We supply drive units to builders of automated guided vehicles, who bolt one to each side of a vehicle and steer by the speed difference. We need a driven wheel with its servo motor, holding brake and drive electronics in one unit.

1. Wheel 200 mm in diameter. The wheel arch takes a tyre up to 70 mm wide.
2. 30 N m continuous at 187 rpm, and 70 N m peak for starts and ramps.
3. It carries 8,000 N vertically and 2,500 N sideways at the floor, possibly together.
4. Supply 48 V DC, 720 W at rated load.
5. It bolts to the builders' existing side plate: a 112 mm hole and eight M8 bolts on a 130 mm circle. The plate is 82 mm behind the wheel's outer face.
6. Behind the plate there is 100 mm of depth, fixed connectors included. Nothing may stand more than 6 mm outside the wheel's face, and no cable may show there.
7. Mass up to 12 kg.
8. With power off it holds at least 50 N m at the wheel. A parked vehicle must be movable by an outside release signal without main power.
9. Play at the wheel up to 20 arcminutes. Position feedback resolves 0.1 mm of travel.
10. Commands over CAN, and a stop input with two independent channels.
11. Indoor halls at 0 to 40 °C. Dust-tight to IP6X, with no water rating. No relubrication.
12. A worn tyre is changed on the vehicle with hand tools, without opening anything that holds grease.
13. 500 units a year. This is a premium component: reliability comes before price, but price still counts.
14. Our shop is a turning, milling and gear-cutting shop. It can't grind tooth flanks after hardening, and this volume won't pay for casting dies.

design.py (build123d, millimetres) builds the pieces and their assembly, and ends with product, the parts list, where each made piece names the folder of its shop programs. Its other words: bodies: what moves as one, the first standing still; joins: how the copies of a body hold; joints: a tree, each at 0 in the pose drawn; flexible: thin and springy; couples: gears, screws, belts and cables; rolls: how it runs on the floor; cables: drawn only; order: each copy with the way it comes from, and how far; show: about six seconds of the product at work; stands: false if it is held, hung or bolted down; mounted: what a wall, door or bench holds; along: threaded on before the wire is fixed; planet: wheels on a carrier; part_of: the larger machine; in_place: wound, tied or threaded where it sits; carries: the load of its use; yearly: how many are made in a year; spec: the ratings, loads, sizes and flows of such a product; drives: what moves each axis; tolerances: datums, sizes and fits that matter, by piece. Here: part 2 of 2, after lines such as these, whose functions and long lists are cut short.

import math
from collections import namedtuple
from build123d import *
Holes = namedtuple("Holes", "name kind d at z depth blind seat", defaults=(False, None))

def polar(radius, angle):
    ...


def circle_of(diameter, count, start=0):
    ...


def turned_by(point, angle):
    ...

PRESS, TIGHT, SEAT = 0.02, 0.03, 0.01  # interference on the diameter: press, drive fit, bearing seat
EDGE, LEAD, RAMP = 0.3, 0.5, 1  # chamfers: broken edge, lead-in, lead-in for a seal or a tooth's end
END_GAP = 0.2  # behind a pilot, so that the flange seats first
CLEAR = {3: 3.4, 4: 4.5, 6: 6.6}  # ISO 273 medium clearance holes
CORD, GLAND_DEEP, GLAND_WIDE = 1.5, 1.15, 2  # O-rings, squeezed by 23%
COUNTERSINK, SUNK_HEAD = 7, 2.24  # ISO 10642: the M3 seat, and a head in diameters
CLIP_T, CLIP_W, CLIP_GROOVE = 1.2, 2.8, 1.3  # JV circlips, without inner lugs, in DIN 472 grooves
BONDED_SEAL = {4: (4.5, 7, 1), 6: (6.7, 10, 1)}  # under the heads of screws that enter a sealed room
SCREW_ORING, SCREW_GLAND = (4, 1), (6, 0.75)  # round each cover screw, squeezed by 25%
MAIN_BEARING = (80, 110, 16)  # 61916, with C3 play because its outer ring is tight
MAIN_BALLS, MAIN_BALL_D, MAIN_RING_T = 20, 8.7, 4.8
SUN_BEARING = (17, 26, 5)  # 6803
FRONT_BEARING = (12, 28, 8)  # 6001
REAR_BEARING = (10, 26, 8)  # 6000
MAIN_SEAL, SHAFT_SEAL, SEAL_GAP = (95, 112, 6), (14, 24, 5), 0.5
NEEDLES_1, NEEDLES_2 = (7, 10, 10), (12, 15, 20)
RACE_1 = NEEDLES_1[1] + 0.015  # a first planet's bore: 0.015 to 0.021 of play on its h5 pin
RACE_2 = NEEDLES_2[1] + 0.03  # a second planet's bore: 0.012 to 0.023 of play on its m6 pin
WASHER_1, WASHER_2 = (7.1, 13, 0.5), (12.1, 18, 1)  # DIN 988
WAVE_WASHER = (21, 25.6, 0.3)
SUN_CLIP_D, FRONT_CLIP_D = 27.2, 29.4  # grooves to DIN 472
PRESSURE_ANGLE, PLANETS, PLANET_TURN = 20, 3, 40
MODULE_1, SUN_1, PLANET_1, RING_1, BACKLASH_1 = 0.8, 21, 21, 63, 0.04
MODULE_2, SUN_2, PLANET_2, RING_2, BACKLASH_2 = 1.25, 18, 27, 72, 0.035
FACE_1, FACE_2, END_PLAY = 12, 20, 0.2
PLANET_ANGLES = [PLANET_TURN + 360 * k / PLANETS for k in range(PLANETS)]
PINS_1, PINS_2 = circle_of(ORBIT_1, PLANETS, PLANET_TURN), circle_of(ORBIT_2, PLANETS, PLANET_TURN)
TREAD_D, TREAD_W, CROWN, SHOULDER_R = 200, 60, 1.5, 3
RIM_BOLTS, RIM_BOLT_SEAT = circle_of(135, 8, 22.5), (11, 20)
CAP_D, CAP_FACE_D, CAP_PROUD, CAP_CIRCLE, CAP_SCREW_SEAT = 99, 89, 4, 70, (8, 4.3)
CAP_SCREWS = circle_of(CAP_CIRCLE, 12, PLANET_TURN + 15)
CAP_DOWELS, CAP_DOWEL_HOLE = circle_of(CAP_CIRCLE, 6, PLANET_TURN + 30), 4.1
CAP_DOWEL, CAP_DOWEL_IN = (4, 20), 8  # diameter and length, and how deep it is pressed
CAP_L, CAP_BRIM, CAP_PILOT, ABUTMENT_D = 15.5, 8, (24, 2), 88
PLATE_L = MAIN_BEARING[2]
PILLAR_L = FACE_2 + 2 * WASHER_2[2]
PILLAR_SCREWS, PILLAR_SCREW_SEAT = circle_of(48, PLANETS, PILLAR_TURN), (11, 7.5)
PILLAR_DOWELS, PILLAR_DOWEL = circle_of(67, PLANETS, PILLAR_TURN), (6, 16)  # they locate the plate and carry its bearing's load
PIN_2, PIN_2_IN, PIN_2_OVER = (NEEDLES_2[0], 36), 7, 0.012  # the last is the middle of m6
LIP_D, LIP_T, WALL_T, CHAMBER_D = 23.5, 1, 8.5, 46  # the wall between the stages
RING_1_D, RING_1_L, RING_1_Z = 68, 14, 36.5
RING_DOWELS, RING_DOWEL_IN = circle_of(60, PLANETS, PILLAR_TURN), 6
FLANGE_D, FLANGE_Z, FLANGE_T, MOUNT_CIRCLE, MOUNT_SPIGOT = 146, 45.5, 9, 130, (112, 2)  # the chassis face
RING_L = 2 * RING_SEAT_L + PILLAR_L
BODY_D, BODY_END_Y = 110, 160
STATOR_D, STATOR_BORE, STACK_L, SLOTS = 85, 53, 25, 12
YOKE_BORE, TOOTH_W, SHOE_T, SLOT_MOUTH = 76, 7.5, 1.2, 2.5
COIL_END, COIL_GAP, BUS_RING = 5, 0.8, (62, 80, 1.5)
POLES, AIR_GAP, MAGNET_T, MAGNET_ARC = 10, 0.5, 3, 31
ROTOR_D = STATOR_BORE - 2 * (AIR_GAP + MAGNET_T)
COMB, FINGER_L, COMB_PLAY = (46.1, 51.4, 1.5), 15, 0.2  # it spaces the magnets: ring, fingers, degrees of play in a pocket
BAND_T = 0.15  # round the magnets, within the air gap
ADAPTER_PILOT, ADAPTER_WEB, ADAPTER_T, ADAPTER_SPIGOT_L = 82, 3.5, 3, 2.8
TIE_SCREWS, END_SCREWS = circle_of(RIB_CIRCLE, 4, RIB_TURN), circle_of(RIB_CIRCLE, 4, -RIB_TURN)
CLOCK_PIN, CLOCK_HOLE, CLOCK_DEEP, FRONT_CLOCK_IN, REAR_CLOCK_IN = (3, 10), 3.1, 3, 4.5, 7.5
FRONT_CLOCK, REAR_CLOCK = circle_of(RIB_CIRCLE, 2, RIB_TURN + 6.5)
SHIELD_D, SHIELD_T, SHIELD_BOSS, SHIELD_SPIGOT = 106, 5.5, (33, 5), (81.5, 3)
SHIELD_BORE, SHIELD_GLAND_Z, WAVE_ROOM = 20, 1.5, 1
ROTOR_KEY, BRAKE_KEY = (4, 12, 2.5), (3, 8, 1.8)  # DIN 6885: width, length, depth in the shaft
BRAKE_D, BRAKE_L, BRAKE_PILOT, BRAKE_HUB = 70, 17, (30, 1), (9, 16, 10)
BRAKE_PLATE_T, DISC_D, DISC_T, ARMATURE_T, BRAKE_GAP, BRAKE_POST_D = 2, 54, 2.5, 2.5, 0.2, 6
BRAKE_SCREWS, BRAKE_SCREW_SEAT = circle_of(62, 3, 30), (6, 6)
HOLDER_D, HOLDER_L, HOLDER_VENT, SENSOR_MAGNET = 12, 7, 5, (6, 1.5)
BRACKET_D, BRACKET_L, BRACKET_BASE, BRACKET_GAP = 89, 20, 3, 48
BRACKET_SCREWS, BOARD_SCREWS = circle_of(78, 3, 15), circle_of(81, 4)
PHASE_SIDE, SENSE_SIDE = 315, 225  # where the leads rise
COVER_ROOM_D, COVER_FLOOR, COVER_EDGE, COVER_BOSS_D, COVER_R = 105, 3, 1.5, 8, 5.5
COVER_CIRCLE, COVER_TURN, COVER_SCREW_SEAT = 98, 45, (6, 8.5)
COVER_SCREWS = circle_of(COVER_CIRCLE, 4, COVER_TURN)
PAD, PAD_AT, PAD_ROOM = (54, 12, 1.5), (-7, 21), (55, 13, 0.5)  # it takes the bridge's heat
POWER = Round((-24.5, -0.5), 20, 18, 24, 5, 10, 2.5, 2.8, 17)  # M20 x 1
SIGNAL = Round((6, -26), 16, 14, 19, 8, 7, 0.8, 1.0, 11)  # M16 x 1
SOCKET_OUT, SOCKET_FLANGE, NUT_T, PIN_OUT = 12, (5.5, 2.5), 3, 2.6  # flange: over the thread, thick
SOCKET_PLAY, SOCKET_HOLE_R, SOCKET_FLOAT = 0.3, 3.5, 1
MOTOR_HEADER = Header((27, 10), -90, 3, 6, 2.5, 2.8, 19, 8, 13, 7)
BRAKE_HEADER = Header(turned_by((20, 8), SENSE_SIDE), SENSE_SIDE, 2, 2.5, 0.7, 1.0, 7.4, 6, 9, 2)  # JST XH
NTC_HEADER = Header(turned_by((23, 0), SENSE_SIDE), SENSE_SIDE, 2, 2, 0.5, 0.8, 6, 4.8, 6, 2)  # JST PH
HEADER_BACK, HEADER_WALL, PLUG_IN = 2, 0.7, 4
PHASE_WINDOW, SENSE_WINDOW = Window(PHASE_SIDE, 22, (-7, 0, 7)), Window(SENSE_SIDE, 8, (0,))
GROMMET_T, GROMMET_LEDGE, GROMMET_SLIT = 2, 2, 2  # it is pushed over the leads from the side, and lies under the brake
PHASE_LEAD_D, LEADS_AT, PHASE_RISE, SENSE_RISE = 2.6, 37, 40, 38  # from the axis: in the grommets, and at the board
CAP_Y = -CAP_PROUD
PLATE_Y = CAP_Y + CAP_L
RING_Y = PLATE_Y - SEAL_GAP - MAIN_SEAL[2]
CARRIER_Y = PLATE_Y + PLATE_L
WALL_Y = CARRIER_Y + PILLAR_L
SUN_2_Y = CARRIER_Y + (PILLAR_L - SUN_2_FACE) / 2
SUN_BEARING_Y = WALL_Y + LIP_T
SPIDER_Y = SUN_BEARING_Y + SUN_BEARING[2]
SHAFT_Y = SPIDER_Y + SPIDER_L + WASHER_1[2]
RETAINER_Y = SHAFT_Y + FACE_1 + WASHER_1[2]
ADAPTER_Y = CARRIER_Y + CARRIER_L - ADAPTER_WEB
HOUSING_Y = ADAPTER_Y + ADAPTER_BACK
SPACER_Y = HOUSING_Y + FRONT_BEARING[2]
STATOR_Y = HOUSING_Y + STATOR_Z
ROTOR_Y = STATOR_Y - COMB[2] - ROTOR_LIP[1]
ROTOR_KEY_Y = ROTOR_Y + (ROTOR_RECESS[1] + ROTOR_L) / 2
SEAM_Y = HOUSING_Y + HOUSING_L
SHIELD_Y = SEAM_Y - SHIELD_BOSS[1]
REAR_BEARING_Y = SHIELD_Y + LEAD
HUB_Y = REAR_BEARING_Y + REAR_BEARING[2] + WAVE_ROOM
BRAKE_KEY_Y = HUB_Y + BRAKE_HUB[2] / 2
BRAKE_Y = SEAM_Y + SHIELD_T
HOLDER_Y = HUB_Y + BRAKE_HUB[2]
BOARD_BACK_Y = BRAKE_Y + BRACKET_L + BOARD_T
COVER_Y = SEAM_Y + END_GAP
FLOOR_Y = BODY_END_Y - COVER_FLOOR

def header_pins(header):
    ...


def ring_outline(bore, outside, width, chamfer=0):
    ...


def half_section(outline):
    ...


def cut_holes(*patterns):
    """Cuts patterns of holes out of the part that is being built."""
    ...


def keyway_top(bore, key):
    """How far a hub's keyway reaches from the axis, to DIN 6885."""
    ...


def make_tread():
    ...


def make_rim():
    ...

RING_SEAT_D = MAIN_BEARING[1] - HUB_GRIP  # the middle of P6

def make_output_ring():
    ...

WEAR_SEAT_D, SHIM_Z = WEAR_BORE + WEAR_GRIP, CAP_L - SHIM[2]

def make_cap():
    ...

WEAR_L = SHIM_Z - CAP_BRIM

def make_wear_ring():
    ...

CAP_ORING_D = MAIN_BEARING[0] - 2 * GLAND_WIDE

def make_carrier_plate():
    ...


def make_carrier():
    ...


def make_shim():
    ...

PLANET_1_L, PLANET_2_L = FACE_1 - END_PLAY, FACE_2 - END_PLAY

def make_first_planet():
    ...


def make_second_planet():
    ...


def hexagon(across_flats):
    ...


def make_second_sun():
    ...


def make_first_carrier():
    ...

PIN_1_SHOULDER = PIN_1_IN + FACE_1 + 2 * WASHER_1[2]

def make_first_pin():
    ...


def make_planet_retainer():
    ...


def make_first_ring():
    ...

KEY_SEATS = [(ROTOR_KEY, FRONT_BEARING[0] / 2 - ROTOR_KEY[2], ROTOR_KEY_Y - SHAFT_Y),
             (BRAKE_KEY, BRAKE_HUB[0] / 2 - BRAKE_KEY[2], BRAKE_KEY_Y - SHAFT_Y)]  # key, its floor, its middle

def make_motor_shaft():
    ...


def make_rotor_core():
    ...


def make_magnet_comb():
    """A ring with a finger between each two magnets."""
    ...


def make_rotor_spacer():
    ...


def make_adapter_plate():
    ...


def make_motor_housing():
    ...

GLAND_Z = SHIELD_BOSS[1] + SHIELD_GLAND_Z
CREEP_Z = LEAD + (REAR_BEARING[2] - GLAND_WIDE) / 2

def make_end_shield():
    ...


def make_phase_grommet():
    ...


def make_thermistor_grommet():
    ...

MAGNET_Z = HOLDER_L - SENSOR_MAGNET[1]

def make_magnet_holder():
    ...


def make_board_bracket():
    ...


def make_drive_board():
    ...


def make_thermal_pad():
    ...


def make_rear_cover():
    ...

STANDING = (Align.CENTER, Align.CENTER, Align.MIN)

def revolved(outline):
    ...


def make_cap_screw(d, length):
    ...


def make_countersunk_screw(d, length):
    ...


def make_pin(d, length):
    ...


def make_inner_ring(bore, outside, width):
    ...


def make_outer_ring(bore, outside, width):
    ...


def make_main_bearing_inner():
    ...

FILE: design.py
def make_main_bearing_outer():
    """The outer ring with the balls."""
    bore, outside, width = MAIN_BEARING
    with BuildPart() as ring:
        revolve(half_section(ring_outline(outside - 2 * MAIN_RING_T, outside, width, LEAD)), Axis.Z)
        with Locations((0, 0, width / 2)), PolarLocations((bore + outside) / 4, MAIN_BALLS):
            Sphere(MAIN_BALL_D / 2, rotation=(0, 90, 0))
    return ring.part


def make_needle_cage(race, bore, outside, width):
    needle = (outside - bore) / 2
    middle = race - needle
    with BuildPart() as cage:
        revolve(half_section(ring_outline(middle - needle / 2, middle + needle / 2, width)), Axis.Z)
        with Locations((0, 0, width / 2)), PolarLocations(middle / 2, 4 * round(middle / needle / 2 + 0.25)):
            Cylinder(needle / 2, width - 2)
    return cage.part


def make_lip_seal(bore, outside, width, dust_lip=False):
    """Its closed side is at z = 0; the lips press on the shaft."""
    heel = [(bore - 0.1, 0.6), (bore - 0.1, 0.2)] if dust_lip else []
    return revolved([(bore + 1, 0), (outside, 0, EDGE), (outside, width, EDGE), (outside - 3, width), (outside - 3, 1.5),
                     (bore + 3.5, 1.5), (bore + 3.5, width - 1), (bore + 1, width - 1), (bore - 0.3, width - 2), (bore + 1, 1.5), *heel])


def make_o_ring(bore, cord=CORD):
    with BuildPart() as ring:
        Torus((bore + cord) / 2, cord / 2)
    return ring.part


def make_circlip(groove_d):
    with BuildPart() as clip:
        with BuildSketch():
            Circle(groove_d / 2)
            Circle(groove_d / 2 - CLIP_W, mode=Mode.SUBTRACT)
            with Locations((groove_d / 2, 0)):
                Rectangle(10, 5, mode=Mode.SUBTRACT)
            with Locations(*[polar(groove_d / 2 - CLIP_W / 2, angle) for angle in (-20, 20)]):
                Circle(0.75, mode=Mode.SUBTRACT)
        extrude(amount=CLIP_T)
    return clip.part


def make_wave_washer():
    bore, outside, thick = WAVE_WASHER
    rise = WAVE_ROOM + END_GAP - thick
    with BuildPart() as washer:
        with BuildSketch(Plane.XZ):
            with BuildLine():
                for z in (0, thick):
                    ThreePointArc((-outside / 2 - END_GAP, z), (0, z + rise), (outside / 2 + END_GAP, z))
                for x in (-outside / 2 - END_GAP, outside / 2 + END_GAP):
                    Line((x, 0), (x, thick))
            make_face()
        extrude(amount=outside, both=True)
        revolve(half_section(ring_outline(bore, outside, 2 * WAVE_ROOM)), Axis.Z, mode=Mode.INTERSECT)
    return washer.part


def make_key(width, length):
    with BuildPart() as key:
        with BuildSketch(Plane.YZ):
            SlotOverall(length, width, rotation=90)
        extrude(amount=width)
    return key.part


def make_stator_core():
    with BuildPart() as core:
        with BuildSketch():
            Circle(STATOR_BORE / 2 + SHOE_T)
            with PolarLocations(STATOR_BORE / 2, SLOTS, 180 / SLOTS):
                Rectangle(4 * SHOE_T, SLOT_MOUTH, mode=Mode.SUBTRACT)
            with PolarLocations((STATOR_BORE + YOKE_BORE) / 4, SLOTS):
                Rectangle((YOKE_BORE - STATOR_BORE) / 2 + 1, TOOTH_W)
            Circle(STATOR_BORE / 2, mode=Mode.SUBTRACT)
        extrude(amount=STACK_L)
        revolve(half_section([(YOKE_BORE, 0), (STATOR_D, 0, EDGE), (STATOR_D, STACK_L, EDGE), (YOKE_BORE, STACK_L)]), Axis.Z)
    return core.part


def make_stator_winding():
    """A coil round each tooth, joined by the bus ring from which the leads rise."""
    inner, outer = STATOR_BORE / 2 + SHOE_T + EDGE, (YOKE_BORE / 2 - EDGE) * math.cos(math.pi / SLOTS)
    with BuildPart() as coil:
        for r in (inner, outer):
            with BuildSketch(Plane.YZ.offset(r)):
                with Locations((0, STACK_L / 2)):
                    RectangleRounded(2 * r * math.tan(math.pi / SLOTS) - COIL_GAP, STACK_L + 2 * COIL_END - 1, 4)
        loft()
        Box(2 * STATOR_D, TOOTH_W, STACK_L, align=STANDING, mode=Mode.SUBTRACT)
    with BuildPart() as winding:
        revolve(half_section([(d, STACK_L + COIL_END - z) for d, z, _ in ring_outline(*BUS_RING)]), Axis.Z)
        with PolarLocations(0, SLOTS):
            add(coil.part)
    return winding.part


def make_rotor_magnet():
    with BuildPart() as magnet:
        revolve(half_section(ring_outline(ROTOR_D, ROTOR_D + 2 * MAGNET_T, STACK_L, EDGE)), Axis.Z, MAGNET_ARC)
    return magnet.part


def make_rotor_band():
    bore = ROTOR_D + 2 * MAGNET_T
    return revolved(ring_outline(bore, bore + 2 * BAND_T, STACK_L))


def make_brake():
    """Friction plate, armature and coil body on three posts."""
    armature = BRAKE_PLATE_T + DISC_T + BRAKE_GAP
    with BuildPart() as brake:
        for start, end in ((0, BRAKE_PLATE_T), (armature, armature + ARMATURE_T), (armature + ARMATURE_T, BRAKE_L)):
            revolve(half_section([(d, start + z, c) for d, z, c in ring_outline(BRAKE_PILOT[0], BRAKE_D, end - start, EDGE)]), Axis.Z)
        with Locations(*BRAKE_SCREWS):
            Cylinder(BRAKE_POST_D / 2, armature, align=STANDING)
        cut_holes(Holes("brake screws", "drill", CLEAR[3], BRAKE_SCREWS, BRAKE_L, -BRAKE_L, seat=BRAKE_SCREW_SEAT))
    return brake.part


def make_brake_disc():
    with BuildPart() as disc:
        revolve(half_section(ring_outline(*BRAKE_HUB, 0.1)), Axis.Z)
        with BuildSketch(Plane.XY.offset(BRAKE_Y + BRAKE_PLATE_T + BRAKE_GAP / 2 - HUB_Y)):
            Circle(DISC_D / 2)
            Circle(BRAKE_HUB[0] / 2, mode=Mode.SUBTRACT)
        extrude(amount=DISC_T)
        with BuildSketch():
            Rectangle(keyway_top(BRAKE_HUB[0], BRAKE_KEY), BRAKE_KEY[0], align=(Align.MIN, Align.CENTER))
        extrude(amount=BRAKE_HUB[2], mode=Mode.SUBTRACT)
    return disc.part


SOCKET_L = COVER_FLOOR + SOCKET_OUT
RECEPTACLE_L = FLOOR_Y - BOARD_BACK_Y - SOCKET_FLANGE[1] - SOCKET_FLOAT


def make_round_socket(socket):
    """Its flange bears on the cover at z = 0."""
    d, flange, gland = socket.thread, socket.thread + SOCKET_FLANGE[0], socket.thread + 2 * GLAND_WIDE
    tail = SOCKET_FLANGE[1] + SOCKET_FLOAT + PLUG_IN
    with BuildPart() as body:
        revolve(half_section([(0, -SOCKET_FLANGE[1]), (flange, -SOCKET_FLANGE[1]), (flange, 0), (gland, 0), (gland, -GLAND_DEEP),
                              (d, -GLAND_DEEP), (d, SOCKET_L, LEAD), (d - 4, SOCKET_L, LEAD), (d - 4, COVER_FLOOR), (0, COVER_FLOOR)]), Axis.Z)
        with GridLocations(1, socket.flats + d, 1, 2):
            Box(d, d, SOCKET_L, align=STANDING, mode=Mode.SUBTRACT)
        with BuildSketch(Plane.XY.offset(-tail)):
            with PolarLocations(socket.circle / 2, socket.poles, -90):
                Circle(socket.pin / 2)
        extrude(amount=tail + SOCKET_L - PIN_OUT)
        with Locations((0, d / 2 - 2.25, COVER_FLOOR)):
            Box(2, 1.5, SOCKET_OUT - 1, align=STANDING)  # the key
    return body.part


def make_receptacle(socket):
    """It stands on the board, with a funnel and a contact for each pin of its socket."""
    poles = circle_of(socket.circle, socket.poles, -90)
    with BuildPart() as body:
        revolve(half_section([(0, 0), (socket.receptacle, 0), (socket.receptacle, RECEPTACLE_L, EDGE), (0, RECEPTACLE_L)]), Axis.Z)
        cut_holes(Holes("contacts", "drill", socket.pin, poles, RECEPTACLE_L, -PLUG_IN - SOCKET_FLOAT, seat=(socket.pin + 3 * LEAD, 0)))
        with BuildSketch():
            with Locations(*poles):
                Circle(socket.pin / 2)
        extrude(amount=-PIN_OUT)
    return body.part


def make_panel_nut(socket):
    with BuildPart() as nut:
        extrude(hexagon(socket.nut_af), NUT_T)
        Hole(socket.thread / 2)
    return nut.part


def plug_nose(header, tight=0):
    """A plug's section, with one corner cut as its key."""
    with BuildSketch(Plane.YZ.offset(header.long)) as sketch:
        with Locations((0, header.high / 2)):
            Rectangle(header.wide - 2 * HEADER_WALL + tight, header.high - 2 * HEADER_WALL + tight)
        chamfer(sketch.vertices().group_by(Axis.Y)[-1].sort_by(Axis.X)[0], header.high / 5)
    return sketch.sketch


def make_header(header):
    """A socket that lies on the board, with its mouth toward +x."""
    with BuildPart() as body:
        with Locations((-HEADER_BACK, 0)):
            Box(header.long + HEADER_BACK, header.wide, header.high, align=(Align.MIN, Align.CENTER, Align.MIN))
        extrude(plug_nose(header), -PLUG_IN, mode=Mode.SUBTRACT)
        with BuildSketch():
            with GridLocations(1, header.pitch, 1, header.poles):
                Circle(header.pin / 2)
        extrude(amount=-PIN_OUT)
    return body.part


def make_plug(header):
    with BuildPart() as plug:
        with Locations((header.long + header.plug / 2, 0, header.high / 2)):
            Box(header.plug, header.wide, header.high - HEADER_WALL)
        extrude(plug_nose(header, 2 * PRESS), -PLUG_IN)
    return plug.part


# ---------------------------------------------------------------- assembly

AXLE = Plane(origin=(0, 0, TREAD_D / 2), x_dir=(-1, 0, 0), z_dir=(0, 1, 0))


def at(y, place=(0, 0), turn=0):
    """At station y, with the piece's z toward the motor."""
    return Location(AXLE) * Location((*place, y), (0, 0, turn))


def facing_out(y, place=(0, 0)):
    """At station y, with the piece's z toward the cap."""
    return at(y, place) * Rot(0, 180, 0)


if __name__ == "__main__":
    main_inner, main_outer = make_main_bearing_inner(), make_main_bearing_outer()
    main_seal, dowel, clock_pin = make_lip_seal(*MAIN_SEAL, dust_lip=True), make_pin(*CAP_DOWEL), make_pin(*CLOCK_PIN)
    first_planet, second_planet = make_first_planet(), make_second_planet()
    first_needles, second_needles = make_needle_cage(RACE_1, *NEEDLES_1), make_needle_cage(RACE_2, *NEEDLES_2[:2], PLANET_2_L)
    first_washer, second_washer = revolved(ring_outline(*WASHER_1)), revolved(ring_outline(*WASHER_2))
    first_pin, second_pin, pillar_dowel = make_first_pin(), make_pin(PIN_2[0] + PIN_2_OVER, PIN_2[1]), make_pin(*PILLAR_DOWEL)
    rim_bolt, pillar_screw = make_cap_screw(6, 40), make_cap_screw(6, 20)
    cap_screw, tie_screw, shield_screw = make_cap_screw(4, 20), make_cap_screw(4, 50), make_cap_screw(4, 16)
    brake_screw, short_screw, cover_screw = make_cap_screw(3, 16), make_cap_screw(3, 8), make_cap_screw(3, 30)
    adapter_screw, adapter_o_ring = make_countersunk_screw(3, 10), make_o_ring(ADAPTER_PILOT)
    rotor_magnet = make_rotor_magnet()
    pillar_seal, shield_seal = revolved(ring_outline(*BONDED_SEAL[6])), revolved(ring_outline(*BONDED_SEAL[4]))
    screw_o_ring = make_o_ring(*SCREW_ORING)
    sensor_magnet = revolved(ring_outline(0, *SENSOR_MAGNET))
    assembly = Compound(children=[
        at(CARRIER_Y) * make_carrier(),  # Carrier-1
        at(PLATE_Y) * make_carrier_plate(),  # Carrier plate-1
        *[at(CARRIER_Y - PILLAR_DOWEL[1] / 2, p) * pillar_dowel for p in PILLAR_DOWELS],  # Pillar dowel
        *[facing_out(PLATE_Y + PILLAR_SCREW_SEAT[1], p) * pillar_seal for p in PILLAR_SCREWS],  # Pillar sealing washer
        *[facing_out(PLATE_Y + PILLAR_SCREW_SEAT[1] - BONDED_SEAL[6][2], p) * pillar_screw for p in PILLAR_SCREWS],  # Pillar screw
        at(CAP_Y) * make_cap(),  # Cap-1
        at(CAP_Y + CAP_BRIM) * make_wear_ring(),  # Wear ring-1
        *[facing_out(CAP_Y + CAP_SCREW_SEAT[1], p) * cap_screw for p in CAP_SCREWS],  # Cap screw
        *[facing_out(PLATE_Y + CAP_DOWEL_IN, p) * dowel for p in CAP_DOWELS],  # Cap dowel
        at(PLATE_Y + GLAND_DEEP / 2) * make_o_ring(CAP_ORING_D),  # Cap O-ring-1
        at(CAP_Y + SHIM_Z) * make_shim(),  # Shim-1
        *[at(y) * main_inner for y in (PLATE_Y, WALL_Y)],  # Main bearing inner
        *[at(y) * main_outer for y in (PLATE_Y, WALL_Y)],  # Main bearing outer
        *[place * main_seal for place in (at(RING_Y), facing_out(RING_Y + RING_L))],  # Main seal
        at(RING_Y) * make_output_ring(),  # Output ring-1
        at(0) * make_rim(),  # Rim-1
        at(0) * make_tread(),  # Tread-1
        *[facing_out(RIM_BOLT_SEAT[1], p) * rim_bolt for p in RIM_BOLTS],  # Rim bolt
        *[facing_out(WALL_Y + PIN_2_IN, p) * second_pin for p in PINS_2],  # Second pin
        *[at(y, p) * second_washer for y in (CARRIER_Y, WALL_Y - WASHER_2[2]) for p in PINS_2],  # Second washer
        *[at(CARRIER_Y + WASHER_2[2] + END_PLAY / 2, p) * second_needles for p in PINS_2],  # Second needle cage
        *[at(CARRIER_Y + WASHER_2[2] + END_PLAY / 2, p, a) * second_planet for p, a in zip(PINS_2, PLANET_ANGLES)],  # Second planet
        at(SUN_2_Y) * make_second_sun(),  # Second sun-1
        at(SUN_BEARING_Y) * make_inner_ring(*SUN_BEARING),  # Sun bearing inner-1
        at(SUN_BEARING_Y) * make_outer_ring(*SUN_BEARING),  # Sun bearing outer-1
        at(SPIDER_Y) * make_circlip(SUN_CLIP_D),  # Sun circlip-1
        at(SPIDER_Y) * make_first_carrier(),  # First carrier-1
        *[at(RETAINER_Y - PIN_1_SHOULDER, p) * first_pin for p in PINS_1],  # First pin
        *[at(y - WASHER_1[2], p) * first_washer for y in (SHAFT_Y, RETAINER_Y) for p in PINS_1],  # First washer
        *[at(SHAFT_Y + (FACE_1 - NEEDLES_1[2]) / 2, p) * first_needles for p in PINS_1],  # First needle cage
        *[at(SHAFT_Y + END_PLAY / 2, p, a) * first_planet for p, a in zip(PINS_1, PLANET_ANGLES)],  # First planet
        at(RETAINER_Y) * make_planet_retainer(),  # Planet retainer-1
        at(CARRIER_Y + RING_1_Z) * make_first_ring(),  # First ring-1
        *[at(CARRIER_Y + RING_1_Z - RING_DOWEL_IN, p) * dowel for p in RING_DOWELS],  # Ring dowel
        at(ADAPTER_Y) * make_adapter_plate(),  # Adapter plate-1
        *[at(y) * adapter_o_ring for y in (HOUSING_Y - ADAPTER_T - GLAND_DEEP / 2, HOUSING_Y + GLAND_DEEP / 2)],  # Adapter O-ring
        *[facing_out(HOUSING_Y - ADAPTER_T + (COUNTERSINK - 3 * SUNK_HEAD) / 2, p) * adapter_screw for p in END_SCREWS],  # Adapter screw
        facing_out(ADAPTER_Y + LIP_T + SHAFT_SEAL[2]) * make_lip_seal(*SHAFT_SEAL),  # Shaft seal-1
        at(HOUSING_Y) * make_inner_ring(*FRONT_BEARING),  # Front bearing inner-1
        at(HOUSING_Y) * make_outer_ring(*FRONT_BEARING),  # Front bearing outer-1
        at(SPACER_Y) * make_circlip(FRONT_CLIP_D),  # Front circlip-1
        at(SHAFT_Y, turn=PLANET_TURN) * make_motor_shaft(),  # Motor shaft-1
        at(SPACER_Y) * make_rotor_spacer(),  # Rotor spacer-1
        at(ROTOR_KEY_Y, polar(KEY_SEATS[0][1], PLANET_TURN), PLANET_TURN) * make_key(*ROTOR_KEY[:2]),  # Rotor key-1
        at(ROTOR_Y, turn=PLANET_TURN) * make_rotor_core(),  # Rotor core-1
        at(STATOR_Y - COMB[2]) * make_magnet_comb(),  # Magnet comb-1
        *[at(STATOR_Y, turn=360 * k / POLES) * rotor_magnet for k in range(POLES)],  # Rotor magnet
        at(STATOR_Y) * make_rotor_band(),  # Rotor band-1
        at(REAR_BEARING_Y) * make_inner_ring(*REAR_BEARING),  # Rear bearing inner-1
        at(REAR_BEARING_Y) * make_outer_ring(*REAR_BEARING),  # Rear bearing outer-1
        at(HUB_Y - WAVE_ROOM - END_GAP) * make_wave_washer(),  # Wave washer-1
        at(SHIELD_Y + CREEP_Z + GLAND_WIDE / 2) * make_o_ring(REAR_BEARING[1]),  # Bearing O-ring-1
        at(HOUSING_Y) * make_motor_housing(),  # Motor housing-1
        facing_out(HOUSING_Y + FRONT_CLOCK_IN, FRONT_CLOCK) * clock_pin,  # Motor dowel-1
        at(SEAM_Y - REAR_CLOCK_IN, REAR_CLOCK) * clock_pin,  # Motor dowel-2
        at(STATOR_Y) * make_stator_core(),  # Stator core-1
        at(STATOR_Y) * make_stator_winding(),  # Stator winding-1
        at(SEAM_Y - GLAND_DEEP / 2) * make_o_ring(STATOR_D),  # Shield O-ring-1
        at(SHIELD_Y) * make_end_shield(),  # End shield-1
        at(BRAKE_Y - GROMMET_T) * make_phase_grommet(),  # Phase grommet-1
        at(BRAKE_Y - GROMMET_T) * make_thermistor_grommet(),  # Thermistor grommet-1
        *[at(BRAKE_Y, p) * shield_seal for p in END_SCREWS + TIE_SCREWS],  # Shield sealing washer
        *[at(BRAKE_Y + BONDED_SEAL[4][2], p) * shield_screw for p in END_SCREWS],  # Shield screw
        *[at(BRAKE_Y + BONDED_SEAL[4][2], p) * tie_screw for p in TIE_SCREWS],  # Tie screw
        at(BRAKE_KEY_Y, polar(KEY_SEATS[1][1], PLANET_TURN), PLANET_TURN) * make_key(*BRAKE_KEY[:2]),  # Brake key-1
        at(BRAKE_Y) * make_brake(),  # Brake-1
        at(HUB_Y, turn=PLANET_TURN) * make_brake_disc(),  # Brake disc-1
        *[at(BRAKE_Y + BRAKE_L - BRAKE_SCREW_SEAT[1], p) * brake_screw for p in BRAKE_SCREWS],  # Brake screw
        at(HOLDER_Y) * make_magnet_holder(),  # Magnet holder-1
        at(HOLDER_Y + MAGNET_Z) * sensor_magnet,  # Encoder magnet-1
        at(BRAKE_Y) * make_board_bracket(),  # Board bracket-1
        *[at(BRAKE_Y + BRACKET_BASE, p) * short_screw for p in BRACKET_SCREWS],  # Bracket screw
        facing_out(BOARD_BACK_Y) * make_drive_board(),  # Drive board-1
        *[at(BOARD_BACK_Y, p) * short_screw for p in BOARD_SCREWS],  # Board screw
        at(BOARD_BACK_Y, MOTOR_HEADER.at, MOTOR_HEADER.turn) * make_header(MOTOR_HEADER),  # Motor socket-1
        at(BOARD_BACK_Y, MOTOR_HEADER.at, MOTOR_HEADER.turn) * make_plug(MOTOR_HEADER),  # Motor plug-1
        at(BOARD_BACK_Y, BRAKE_HEADER.at, BRAKE_HEADER.turn) * make_header(BRAKE_HEADER),  # Brake socket-1
        at(BOARD_BACK_Y, BRAKE_HEADER.at, BRAKE_HEADER.turn) * make_plug(BRAKE_HEADER),  # Brake plug-1
        at(BOARD_BACK_Y, NTC_HEADER.at, NTC_HEADER.turn) * make_header(NTC_HEADER),  # Thermistor socket-1
        at(BOARD_BACK_Y, NTC_HEADER.at, NTC_HEADER.turn) * make_plug(NTC_HEADER),  # Thermistor plug-1
        at(BOARD_BACK_Y, POWER.at) * make_receptacle(POWER),  # Power receptacle-1
        at(FLOOR_Y, POWER.at) * make_round_socket(POWER),  # Power socket-1
        at(FLOOR_Y - GLAND_DEEP / 2, POWER.at) * make_o_ring(POWER.thread),  # Power O-ring-1
        at(BODY_END_Y, POWER.at) * make_panel_nut(POWER),  # Power nut-1
        at(BOARD_BACK_Y, SIGNAL.at) * make_receptacle(SIGNAL),  # Signal receptacle-1
        at(FLOOR_Y, SIGNAL.at) * make_round_socket(SIGNAL),  # Signal socket-1
        at(FLOOR_Y - GLAND_DEEP / 2, SIGNAL.at) * make_o_ring(SIGNAL.thread),  # Signal O-ring-1
        at(BODY_END_Y, SIGNAL.at) * make_panel_nut(SIGNAL),  # Signal nut-1
        at(BOARD_BACK_Y, PAD_AT) * make_thermal_pad(),  # Thermal pad-1
        at(SHIELD_Y + GLAND_Z + GLAND_WIDE / 2) * make_o_ring(SHIELD_D - 2 * CORD),  # Cover O-ring-1
        *[at(BRAKE_Y - SCREW_GLAND[1] / 2, p) * screw_o_ring for p in COVER_SCREWS],  # Boss O-ring
        at(COVER_Y) * make_rear_cover(),  # Rear cover-1
        *[at(BODY_END_Y - COVER_SCREW_SEAT[1], p) * cover_screw for p in COVER_SCREWS],  # Cover screw
    ])


# ---------------------------------------------------------------- product

FRONT, BACK = [0, -1, 0], [0, 1, 0]
ALUMINIUM, ALLOY, CASED, C45 = "aluminium 6061-T6", "alloy steel 42CrMo4", "case-hardening steel 16MnCr5", "steel C45"
BEARING_STEEL = "bearing steel 100Cr6"
BLACK, BLACK_STEEL = "black anodised", "blackened steel"
STATOR = "frameless servo motor stator 85 x 25, 12 slots, 48 V 630 W, with thermistor"
BRAKE = "spring-applied brake 70 x 17, 3.6 N m, 48 V 10 W"
MAIN = "deep groove ball bearing 61916 C3, 80 x 110 x 16"


def copies(name, last, first=1):
    return [f"{name}-{k}" for k in range(first, last + 1)]


def point(y, place=(0, 0)):
    return list(at(y, place).position)


def outward(angle):
    x, y = polar(1, angle)
    return [-x, 0, y]


def put(way, *names, travel=120):
    return {"put": list(names), "from": way, "travel": travel}


def hinge(name, on, y, place=(0, 0)):
    return {"name": name, "type": "hinge", "on": on, "moves": name, "at": point(y, place), "axis": BACK}


def bought(name, material, finish, grams):
    return {"bought": name, "material": material, "finish": finish, "grams": grams}

def o_ring(bore, cord=CORD):
    return {"bought": f"ORING {bore:g}x{cord}", "material": "rubber NBR", "finish": "black rubber"}


def thread(male, d, start, end):
    return {"threads": [{"male": male, "d": d, "pitch": 1, "from": [0, 0, start], "to": [0, 0, end]}]}


def lead(d, colour, start, rise, header, pole):
    """A lead that rises along the axis past the board's edge and bends over into its plug."""
    height, bend = BOARD_BACK_Y + header.high / 2, 3.2 * d
    pin, reach = header_pins(header)[pole], polar(header.long + header.plug, header.turn)
    over, inward = polar(-bend, header.turn), outward(header.turn + 180)
    return {"d": d, "finish": f"{colour} plastic", "through": [
        *start,
        ["frame", point(height - bend, rise), BACK],
        ["frame", point(height, (rise[0] + over[0], rise[1] + over[1])), inward],
        ["frame", point(height, (pin[0] + reach[0], pin[1] + reach[1])), inward]]}


def stator_lead(d, colour, window, along, rise, header, pole):
    place = turned_by((LEADS_AT, along), window.side)
    start = [["frame", point(y, place), BACK] for y in (STATOR_Y + STACK_L + COIL_END, BRAKE_Y)]
    return lead(d, colour, start, rise, header, pole)


def phase_lead(pole):
    """It stands free from its grommet on, and runs straight into its plug for more than the plug's stroke."""
    x, (c, s) = header_pins(MOTOR_HEADER)[pole][0], polar(1, PHASE_SIDE)
    rise = (x, (PHASE_RISE - c * x) / s)
    return stator_lead(PHASE_LEAD_D, ("red", "yellow", "blue")[pole], PHASE_WINDOW, PHASE_WINDOW.leads[pole], rise, MOTOR_HEADER, pole)


def thermistor_lead(pole):
    across = turned_by(header_pins(NTC_HEADER)[pole], -SENSE_SIDE)[1]
    return stator_lead(1, "white", SENSE_WINDOW, 0.6 * across, turned_by((SENSE_RISE, across), SENSE_SIDE), NTC_HEADER, pole)


def brake_lead(pole):
    across, y, bend = turned_by(header_pins(BRAKE_HEADER)[pole], -SENSE_SIDE)[1], BRAKE_Y + BRAKE_L - 5, 4
    skin = math.sqrt((BRAKE_D / 2) ** 2 - across ** 2)
    rise = turned_by((skin + bend, across), SENSE_SIDE)
    start = [["frame", point(y, turned_by((skin, across), SENSE_SIDE)), outward(SENSE_SIDE)], ["frame", point(y + bend, rise), BACK]]
    return lead(1.2, ("red", "black")[pole], start, rise, BRAKE_HEADER, pole)


EACH = range(1, PLANETS + 1)

product = {
    "name": "Geared servo drive wheel, 200 mm",
    "yearly": 500,
    "part_of": "automated guided vehicle",
    "stands": False,
    "mounted": ["Carrier-1"],
    "pieces": {
        "Tread": {"folder": "tread", "material": "rubber", "finish": "black rubber"},
        "Rim": {"folder": "rim", "material": ALUMINIUM, "finish": "aluminium"},
        "Cap": {"folder": "cap", "material": ALUMINIUM, "finish": BLACK},
        "Wear ring": {"folder": "wear_ring", "material": BEARING_STEEL, "finish": "steel"},
        "Output ring": {"folder": "output_ring", "material": ALLOY, "finish": BLACK_STEEL},
        "Carrier": {"folder": "carrier", "material": ALLOY, "finish": BLACK_STEEL},
        "Carrier plate": {"folder": "carrier_plate", "material": ALLOY, "finish": "steel"},
        "Shim": {"folder": "shim", "material": "spring steel", "finish": "steel"},
        "Second planet": {"folder": "second_planet", "material": CASED, "finish": "steel"},
        "Second sun": {"folder": "second_sun", "material": CASED, "finish": "steel"},
        "First carrier": {"folder": "first_carrier", "material": ALLOY, "finish": "steel"},
        "First planet": {"folder": "first_planet", "material": CASED, "finish": "steel"},
        "First pin": {"folder": "first_pin", "material": BEARING_STEEL, "finish": "steel"},
        "Planet retainer": {"folder": "planet_retainer", "material": C45, "finish": "steel"},
        "First ring": {"folder": "first_ring", "material": ALLOY, "finish": "steel"},
        "Adapter plate": {"folder": "adapter_plate", "material": C45, "finish": BLACK_STEEL},
        "Motor shaft": {"folder": "motor_shaft", "material": CASED, "finish": "steel"},
        "Rotor spacer": {"folder": "rotor_spacer", "material": C45, "finish": "steel"},
        "Rotor core": {"folder": "rotor_core", "material": C45, "finish": "steel"},
        "Magnet comb": {"folder": "magnet_comb", "material": "PA12", "finish": "white plastic"},
        "Motor housing": {"folder": "motor_housing", "material": ALUMINIUM, "finish": BLACK},
        "End shield": {"folder": "end_shield", "material": ALUMINIUM, "finish": BLACK},
        "Phase grommet": {"folder": "phase_grommet", "material": "silicone", "finish": "black rubber"},
        "Thermistor grommet": {"folder": "thermistor_grommet", "material": "silicone", "finish": "black rubber"},
        "Magnet holder": {"folder": "magnet_holder", "material": "brass C360", "finish": "brass"},
        "Board bracket": {"folder": "board_bracket", "material": ALUMINIUM, "finish": "aluminium"},
        "Drive board": {"folder": "drive_board", "material": "FR4", "finish": "green plastic"},
        "Thermal pad": {"folder": "thermal_pad", "material": "silicone", "finish": "#6f9fc8 rubber"},
        "Rear cover": {"folder": "rear_cover", "material": ALUMINIUM, "finish": BLACK},
        "Stator core": bought(STATOR, "steel", "steel", 430),
        "Stator winding": bought(STATOR, "copper", "copper", 230),
        "Rotor magnet": bought("arc magnet NdFeB N42SH, R26 x R23 x 25", "steel", "nickel", 7.5),
        "Rotor band": bought("resin-impregnated glass banding tape 25 x 0.15, class F", "glass", "#d8c890 plastic", 1.2),
        "Encoder magnet": {"bought": "MAGNET 6x1.5"},  # magnetised across its diameter; the sensor takes 30 to 50 mT
        "Brake": bought(BRAKE, "steel", "zinc steel", 280),
        "Brake disc": bought(BRAKE, "steel", "#5a4a3a paint", 25),
        "Main bearing inner": bought(MAIN, BEARING_STEEL, "steel", 150),
        "Main bearing outer": bought(MAIN, BEARING_STEEL, "steel", 230),
        "Sun bearing inner": {"bought": "BEARING 6803"},
        "Sun bearing outer": {"bought": "BEARING 6803"},
        "Front bearing inner": {"bought": "BEARING 6001"},
        "Front bearing outer": {"bought": "BEARING 6001"},
        "Rear bearing inner": {"bought": "BEARING 6000"},
        "Rear bearing outer": {"bought": "BEARING 6000"},
        "First needle cage": bought("needle roller cage K7x10x10", BEARING_STEEL, "steel", 1.2),
        "Second needle cage": bought("needle roller cage K12x15x20", BEARING_STEEL, "steel", 5),
        "Second pin": bought("hardened and ground dowel DIN 6325 12 m6 x 36", BEARING_STEEL, "steel", 32),
        "First washer": bought("hardened thrust washer DIN 988 7 x 13 x 0.5", "spring steel", "steel", 0.4),
        "Second washer": bought("hardened thrust washer DIN 988 12 x 18 x 1", "spring steel", "steel", 1.1),
        "Sun circlip": bought("internal circlip JV 26 x 1.2", "spring steel", BLACK_STEEL, 1.6) | {"flexible": True},
        "Front circlip": bought("internal circlip JV 28 x 1.2", "spring steel", BLACK_STEEL, 1.8) | {"flexible": True},
        "Wave washer": bought("bearing preload wave washer 21 x 25.6 x 0.3, free height 2.5", "spring steel", BLACK_STEEL, 0.4) | {"flexible": True},
        "Rotor key": bought("parallel key DIN 6885 A 4 x 4 x 12", C45, "steel", 1.4),
        "Brake key": bought("parallel key DIN 6885 A 3 x 3 x 8", C45, "steel", 0.5),
        # Slimmer than DIN 3760, and ordered to size from a seal maker
        "Main seal": bought("rotary shaft lip seal 95 x 112 x 6, with dust lip", "rubber NBR", "black rubber", 25),
        "Shaft seal": bought("rotary shaft lip seal 14 x 24 x 5", "rubber NBR", "black rubber", 3),
        "Cap O-ring": o_ring(CAP_ORING_D),
        "Adapter O-ring": o_ring(ADAPTER_PILOT),
        "Shield O-ring": o_ring(STATOR_D),
        "Bearing O-ring": o_ring(REAR_BEARING[1]),
        "Cover O-ring": o_ring(SHIELD_D - 2 * CORD),
        "Boss O-ring": o_ring(*SCREW_ORING),
        "Power O-ring": o_ring(POWER.thread),
        "Signal O-ring": o_ring(SIGNAL.thread),
        "Pillar sealing washer": bought("bonded sealing washer M6, 6.7 x 10 x 1", "steel", "zinc steel", 0.3),
        "Shield sealing washer": bought("bonded sealing washer M4, 4.5 x 7 x 1", "steel", "zinc steel", 0.15),
        "Power socket": bought("sealed panel socket M20, 5 poles, 60 V 50 A, IP67", "brass C360", "nickel", 28) | thread(True, POWER.thread, 0, SOCKET_L),
        "Signal socket": bought("sealed panel socket M16, 8 poles, 60 V 2 A, IP67", "brass C360", "nickel", 16) | thread(True, SIGNAL.thread, 0, SOCKET_L),
        "Power receptacle": bought("floating board receptacle for 5 pins of 2.5, 60 V 50 A", "PA6", "black plastic", 4),
        "Signal receptacle": bought("floating board receptacle for 8 pins of 0.8, 60 V 2 A", "PA6", "black plastic", 1),
        "Power nut": bought("panel nut M20 x 1", "brass C360", "nickel", 4.7) | thread(False, POWER.thread, 0, NUT_T),
        "Signal nut": bought("panel nut M16 x 1", "brass C360", "nickel", 2.8) | thread(False, SIGNAL.thread, 0, NUT_T),
        "Motor socket": bought("keyed board socket, 3 poles at 6 mm, 30 A, 60 A peak", "PA6", "yellow plastic", 5),
        "Motor plug": bought("keyed cable plug, 3 poles at 6 mm, 30 A, 60 A peak", "PA6", "yellow plastic", 4),
        "Brake socket": bought("board socket JST S2B-XH-A, 3 A", "PA6", "white plastic", 0.4),
        "Brake plug": bought("cable plug JST XHP-2, 3 A", "PA6", "white plastic", 0.2),
        "Thermistor socket": bought("board socket JST S2B-PH-K, 2 A", "PA6", "white plastic", 0.2),
        "Thermistor plug": bought("cable plug JST PHR-2, 2 A", "PA6", "white plastic", 0.1),
        # All screws and both panel nuts are set with medium thread locker, which is not listed as a join
        "Rim bolt": {"bought": "ISO4762 M6x40", "finish": BLACK_STEEL},
        "Pillar screw": {"bought": "ISO4762 M6x20", "finish": BLACK_STEEL},
        "Cap screw": {"bought": "ISO4762 M4x20", "finish": BLACK_STEEL},
        "Tie screw": {"bought": "ISO4762 M4x50", "finish": BLACK_STEEL},
        "Shield screw": {"bought": "ISO4762 M4x16", "finish": BLACK_STEEL},
        "Adapter screw": {"bought": "ISO10642 M3x10", "finish": BLACK_STEEL},
        "Brake screw": {"bought": "ISO4762 M3x16", "finish": BLACK_STEEL},
        "Bracket screw": {"bought": "ISO4762 M3x8", "finish": BLACK_STEEL},
        "Board screw": {"bought": "ISO4762 M3x8", "finish": BLACK_STEEL},
        "Cover screw": {"bought": "ISO4762 M3x30", "finish": BLACK_STEEL},
        "Cap dowel": {"bought": "ISO2338 4x20", "finish": BLACK_STEEL},
        "Ring dowel": {"bought": "ISO2338 4x20"},
        "Pillar dowel": bought("hardened and ground dowel DIN 6325 6 m6 x 16", BEARING_STEEL, "steel", 3.5),
        "Motor dowel": {"bought": "ISO2338 3x10"},
    },
    "bodies": {
        "frame": ["Carrier-1"],
        "wheel": ["Output ring-1", "Rim-1", "Tread-1", *copies("Rim bolt", len(RIM_BOLTS)), *copies("Main bearing outer", 2), *copies("Main seal", 2)],
        **{f"second planet {k}": [f"Second planet-{k}", f"Second needle cage-{k}"] for k in EACH},
        "first carrier": ["First carrier-1", "Second sun-1", "Sun bearing inner-1", "Planet retainer-1",
                          *copies("First pin", PLANETS), *copies("First washer", 2 * PLANETS)],
        **{f"first planet {k}": [f"First planet-{k}", f"First needle cage-{k}"] for k in EACH},
        "rotor": ["Motor shaft-1", "Front bearing inner-1", "Rotor spacer-1", "Rotor key-1", "Rotor core-1", *copies("Rotor magnet", POLES),
                  "Magnet comb-1", "Rotor band-1", "Rear bearing inner-1", "Brake key-1", "Brake disc-1", "Magnet holder-1", "Encoder magnet-1"],
    },
    "joins": [
        ["Tread-1", "Rim-1", "overmould"],
        *[[c, "Output ring-1", "press"] for c in copies("Main bearing outer", 2) + copies("Main seal", 2)],
        # The main bearings' inner rings have h6 transition fits, against the shim and a shoulder
        *[[c, "Carrier plate-1", "press"] for c in ["Main bearing inner-1", *copies("Cap dowel", len(CAP_DOWELS))]],
        *[[c, "Carrier-1", "press"] for c in ["Main bearing inner-2", "First ring-1", *copies("Second pin", PLANETS),
                                              *copies("Pillar dowel", len(PILLAR_DOWELS)), *copies("Ring dowel", PLANETS)]],
        *[[c, "Second sun-1", "press"] for c in ("Sun bearing inner-1", "First carrier-1")],
        *[[c, plate, "press"] for c in copies("First pin", PLANETS) for plate in ("First carrier-1", "Planet retainer-1")],
        ["Wear ring-1", "Cap-1", "press"],
        ["Shaft seal-1", "Adapter plate-1", "press"],
        # K6 transition fits, each between a shoulder and a circlip
        ["Sun bearing outer-1", "Carrier-1", "press"],
        ["Front bearing outer-1", "Adapter plate-1", "press"],
        *[[c, "Motor shaft-1", "press"] for c in ("Front bearing inner-1", "Rotor core-1", "Rear bearing inner-1", "Magnet holder-1")],
        *[[c, "Motor housing-1", "press"] for c in copies("Motor dowel", 2)],
        *[[c, to, "glue"] for c in copies("Rotor magnet", POLES) for to in ("Rotor core-1", "Rotor band-1")],
        ["Magnet comb-1", "Rotor core-1", "glue"],
        # The O-ring only keeps this ring from turning; it still slides under the wave washer
        ["Rear bearing outer-1", "Bearing O-ring-1", "press"],
        # Class F epoxy on the bare, primed seat, cured at 80 C with the stator on its shoulder, so that the bond is unstrained when warm
        ["Stator core-1", "Motor housing-1", "glue"],
        ["Encoder magnet-1", "Magnet holder-1", "glue"],
        *[[f"{kind} socket-1", "Drive board-1", "solder"] for kind in ("Motor", "Brake", "Thermistor")],
        *[[f"{kind} receptacle-1", "Drive board-1", "solder"] for kind in ("Power", "Signal")],
        # The plugs hold by their sprung contacts and friction locks, and pull off by hand
        *[[f"{kind} plug-1", f"{kind} socket-1", "press"] for kind in ("Motor", "Brake", "Thermistor")],
    ],
    "joints": [
        hinge("wheel", "frame", TREAD_W / 2),
        *[hinge(f"second planet {k}", "frame", CARRIER_Y + PILLAR_L / 2, p) for k, p in zip(EACH, PINS_2)],
        hinge("first carrier", "frame", SUN_BEARING_Y + SUN_BEARING[2] / 2),
        *[hinge(f"first planet {k}", "first carrier", SHAFT_Y + FACE_1 / 2, p) for k, p in zip(EACH, PINS_1)],
        hinge("rotor", "frame", STATOR_Y + STACK_L / 2),
    ],
    "couples": [
        *[{"follows": f"second planet {k}", "drive": "wheel", "ratio": RING_2 / PLANET_2,
           "between": [f"Second planet-{k}", "Output ring-1"]} for k in EACH],
        {"follows": "first carrier", "drive": "second planet 1", "ratio": -PLANET_2 / SUN_2, "between": ["Second sun-1", "Second planet-1"]},
        *[{"follows": f"first planet {k}", "drive": "first carrier", "ratio": -RING_1 / PLANET_1,
           "between": [f"First planet-{k}", "First ring-1"], "planet": True} for k in EACH],
        {"follows": "rotor", "drive": "first carrier", "ratio": 1 + RING_1 / SUN_1, "between": ["Motor shaft-1", "First planet-1"], "planet": True},
    ],
    "drives": [{"joint": "wheel", "by": ["Stator core-1", "Rotor magnet-1"], "rated": 30, "peak": 70, "speed": 187 * 6, "brake": True}],
    "rolls": {"along": [1, 0, 0], "wheels": [["wheel", "Tread-1"]], "driven_by": "wheel"},
    # Rails: 48 V from the vehicle's battery, fuse and contactor at the power socket J1, 15 A rated and 40 A peak;
    #   12 V, 0.3 A from the converter U9, for the gate drivers; 3.3 V, 0.2 A from the converter U10, for the logic.
    # Bus: six 80 V hybrid capacitors of 3 A share 9.7 A of ripple. Above 58 V the chopper Q7 feeds the vehicle's
    #   braking resistor, 2.2 ohm and 1.5 kW for seconds, on two poles of J1; the surge diode holds 12 A at 76 V.
    # Motor: bridge Q1 to Q6, gate drivers U1 to U3, 15 A rms and 37.5 A peak; three 2.5 mm2 PTFE leads to J3.
    #   All six transistors are off unless the controller holds RUN high, so a reset or a trip lets the motor run free.
    # Brake: 48 V 0.2 A through fuse F1, upper switch Q9 and lower switch Q11, with a 30 V clamp; two leads to J4.
    #   The outside release, 48 V at J2, has its own switch Q12, which Q13 locks out while the main power is on.
    # Encoder: U8, 15 bits, on the board opposite the magnet, with no cable.
    # Winding thermistor: two leads to J5, read by the controller U7; the bridge's thermistor is on the board.
    # Stop: two 24 V channels at J2, from the vehicle's safety relay. A (U12) takes away the gate drivers' supply and opens Q9;
    #   B (U13) shuts the gate drivers and opens Q11. The controller reads and compares both, and can override neither.
    # CAN: U11 at J2, which bears 60 V on its lines; they pass the TVS array D11 first, which stands off as much.
    "cables": [
        *[phase_lead(k) for k in range(MOTOR_HEADER.poles)],
        *[thermistor_lead(k) for k in range(NTC_HEADER.poles)],
        *[brake_lead(k) for k in range(BRAKE_HEADER.poles)],
    ],
    "order": [
        {"put": ["Carrier-1"]},
        put(BACK, "Sun bearing inner-1", "Sun bearing outer-1"),
        put(BACK, "Sun circlip-1"),
        put(FRONT, "Second sun-1"),
        {"group": "first stage", "steps": [
            {"put": ["First carrier-1"]},
            put(BACK, *copies("First pin", PLANETS)),
            put(BACK, *copies("First washer", PLANETS)),
            put(BACK, *copies("First needle cage", PLANETS)),
            put(BACK, *copies("First planet", PLANETS)),
            put(BACK, *copies("First washer", 2 * PLANETS, PLANETS + 1)),
            put(BACK, "Planet retainer-1")]},
        put(BACK, "@first stage"),
        put(BACK, *copies("Ring dowel", PLANETS)),
        put(BACK, "First ring-1"),
        put(FRONT, *copies("Second pin", PLANETS), *copies("Pillar dowel", len(PILLAR_DOWELS))),
        {"group": "output", "steps": [
            {"put": ["Output ring-1"]},
            put(BACK, "Main bearing inner-2", "Main bearing outer-2"),
            put(BACK, "Main seal-2")]},
        put(FRONT, "@output"),
        put(FRONT, *copies("Second washer", 2 * PLANETS, PLANETS + 1)),
        put(FRONT, *copies("Second needle cage", PLANETS)),
        put(FRONT, *copies("Second planet", PLANETS)),
        put(FRONT, *copies("Second washer", PLANETS)),
        put(FRONT, "Carrier plate-1"),
        put(FRONT, *copies("Pillar sealing washer", PLANETS)),
        put(FRONT, *copies("Pillar screw", PLANETS)),
        # The carrier stands on the anvil, whose posts rise through its scallops and lock against the output ring's flange;
        # a flat tool presses both rings at once, so that neither bearing's balls take the force
        put(FRONT, "Main bearing inner-1", "Main bearing outer-1"),
        put(FRONT, "Main seal-1"),
        put(FRONT, "Cap O-ring-1"),
        put(FRONT, *copies("Cap dowel", len(CAP_DOWELS))),
        {"group": "cap", "steps": [{"put": ["Cap-1"]}, put(BACK, "Wear ring-1"), put(BACK, "Shim-1")]},
        put(FRONT, "@cap"),
        put(FRONT, *copies("Cap screw", len(CAP_SCREWS))),
        {"group": "rotor", "steps": [
            {"put": ["Rotor core-1"]},
            put(BACK, "Magnet comb-1"),
            put(BACK, *copies("Rotor magnet", POLES)),
            {"put": ["Rotor band-1"], "in_place": "wound"}]},
        {"group": "stator", "steps": [
            {"put": ["Motor housing-1"]},
            put(BACK, "Stator core-1", "Stator winding-1"),
            put(FRONT, "Motor dowel-1"),
            put(BACK, "Motor dowel-2")]},
        {"group": "shield", "steps": [
            {"put": ["End shield-1"]},
            put(FRONT, "Wave washer-1"),
            put(FRONT, "Shield O-ring-1", "Bearing O-ring-1"),
            put(BACK, "Cover O-ring-1")]},
        {"group": "motor", "steps": [
            {"put": ["Adapter plate-1"]},
            put(BACK, "Shaft seal-1"),
            put(BACK, "Front bearing inner-1", "Front bearing outer-1"),
            put(BACK, "Front circlip-1"),
            put(FRONT, "Motor shaft-1"),
            put(BACK, "Rotor spacer-1"),
            put(outward(PLANET_TURN), "Rotor key-1"),
            put(BACK, "@rotor"),
            put(BACK, "Rear bearing inner-1", "Rear bearing outer-1"),
            put(outward(PLANET_TURN), "Brake key-1"),
            put(BACK, "Adapter O-ring-2"),
            # The housing slides down four ground rods that stand through the reamed tie holes, while a centre holds the shaft's tail:
            # they keep the banded rotor 0.3 clear of the stator against the magnets' pull
            put(BACK, "@stator"),
            put(FRONT, *copies("Adapter screw", len(END_SCREWS))),
            # The stator's two plugs go end first through the shield's windows
            put(BACK, "@shield"),
            put(BACK, "Phase grommet-1", "Thermistor grommet-1"),
            put(BACK, *copies("Shield sealing washer", len(END_SCREWS))),
            put(BACK, *copies("Shield screw", len(END_SCREWS))),
            put(BACK, "Brake-1", "Brake disc-1"),
            put(BACK, *copies("Brake screw", len(BRAKE_SCREWS))),
            put(BACK, "Magnet holder-1"),
            put(BACK, "Encoder magnet-1"),
            put(FRONT, "Adapter O-ring-1")]},
        # Two studs in the tie threads guide the motor; the hub is free, so the planets turn as the chamfered teeth meet
        # The gears get a third of their room in grease, which is no piece
        put(BACK, "@motor"),
        put(BACK, *copies("Shield sealing washer", len(END_SCREWS + TIE_SCREWS), len(END_SCREWS) + 1)),
        put(BACK, *copies("Tie screw", len(TIE_SCREWS))),
        put(BACK, "Board bracket-1"),
        put(BACK, *copies("Bracket screw", len(BRACKET_SCREWS))),
        {"group": "board", "steps": [
            {"put": ["Drive board-1"]},
            put(BACK, "Power receptacle-1", "Signal receptacle-1", "Motor socket-1", "Brake socket-1", "Thermistor socket-1")]},
        put(BACK, "@board"),
        put(BACK, *copies("Board screw", len(BOARD_SCREWS))),
        put(outward(MOTOR_HEADER.turn), "Motor plug-1"),
        put(outward(SENSE_SIDE), "Brake plug-1", "Thermistor plug-1"),
        put(BACK, "Thermal pad-1", *copies("Boss O-ring", len(COVER_SCREWS))),
        *[{"group": f"{kind} socket", "steps": [{"put": [f"{kind} socket-1"]}, put(BACK, f"{kind} O-ring-1")]} for kind in ("Power", "Signal")],
        {"group": "cover", "steps": [
            {"put": ["Rear cover-1"]},
            put(FRONT, "@Power socket"),
            put(FRONT, "@Signal socket"),
            put(BACK, "Power nut-1", "Signal nut-1")]},
        put(BACK, "@cover"),
        put(BACK, *copies("Cover screw", len(COVER_SCREWS))),
        # The tread is laid in the mould as a weighed charge, cured round the primed rim and turned on it
        {"group": "tyre", "steps": [{"put": ["Rim-1"]}, {"put": ["Tread-1"], "in_place": "poured"}]},
        put(FRONT, "@tyre"),
        put(FRONT, *copies("Rim bolt", len(RIM_BOLTS))),
    ],
    "tolerances": {"Output ring": {"features": [{"at": [RING_SEAT_D / 2, 0, z], "size": "JS6"}
                                                for z in (PLATE_Y + PLATE_L / 2 - RING_Y, WALL_Y + PLATE_L / 2 - RING_Y)]},
                   # The aluminium seat stays tight in its steel wear ring in the cold
                   "Cap": {"features": [{"at": [WEAR_SEAT_D / 2, 0, CAP_BRIM + WEAR_L / 2], "size": "js7"}]}},
    "show": [{"move": {"wheel": 360}, "seconds": 3}, {"move": {"wheel": 0}, "seconds": 3}],
    "carries": [{"on": ["Tread-1"], "newtons": 8000, "way": [0, 0, 1]}, {"on": ["Rim-1"], "newtons": 2500, "way": FRONT}],
    "spec": {
        # The rating is IP6X, with no figure for water; the power is 48 V times the rated 15 A
        "size": [TREAD_D, None, TREAD_D], "grams": 10200, "volts": 48, "watts": 720, "ip": 60,
        "mates": [["Carrier-1", f"PCD {MOUNT_CIRCLE}"], ["Carrier-1", "M8"]],
        "loads": [{"joint": "wheel", "newton_metres": 70}],
    },
}
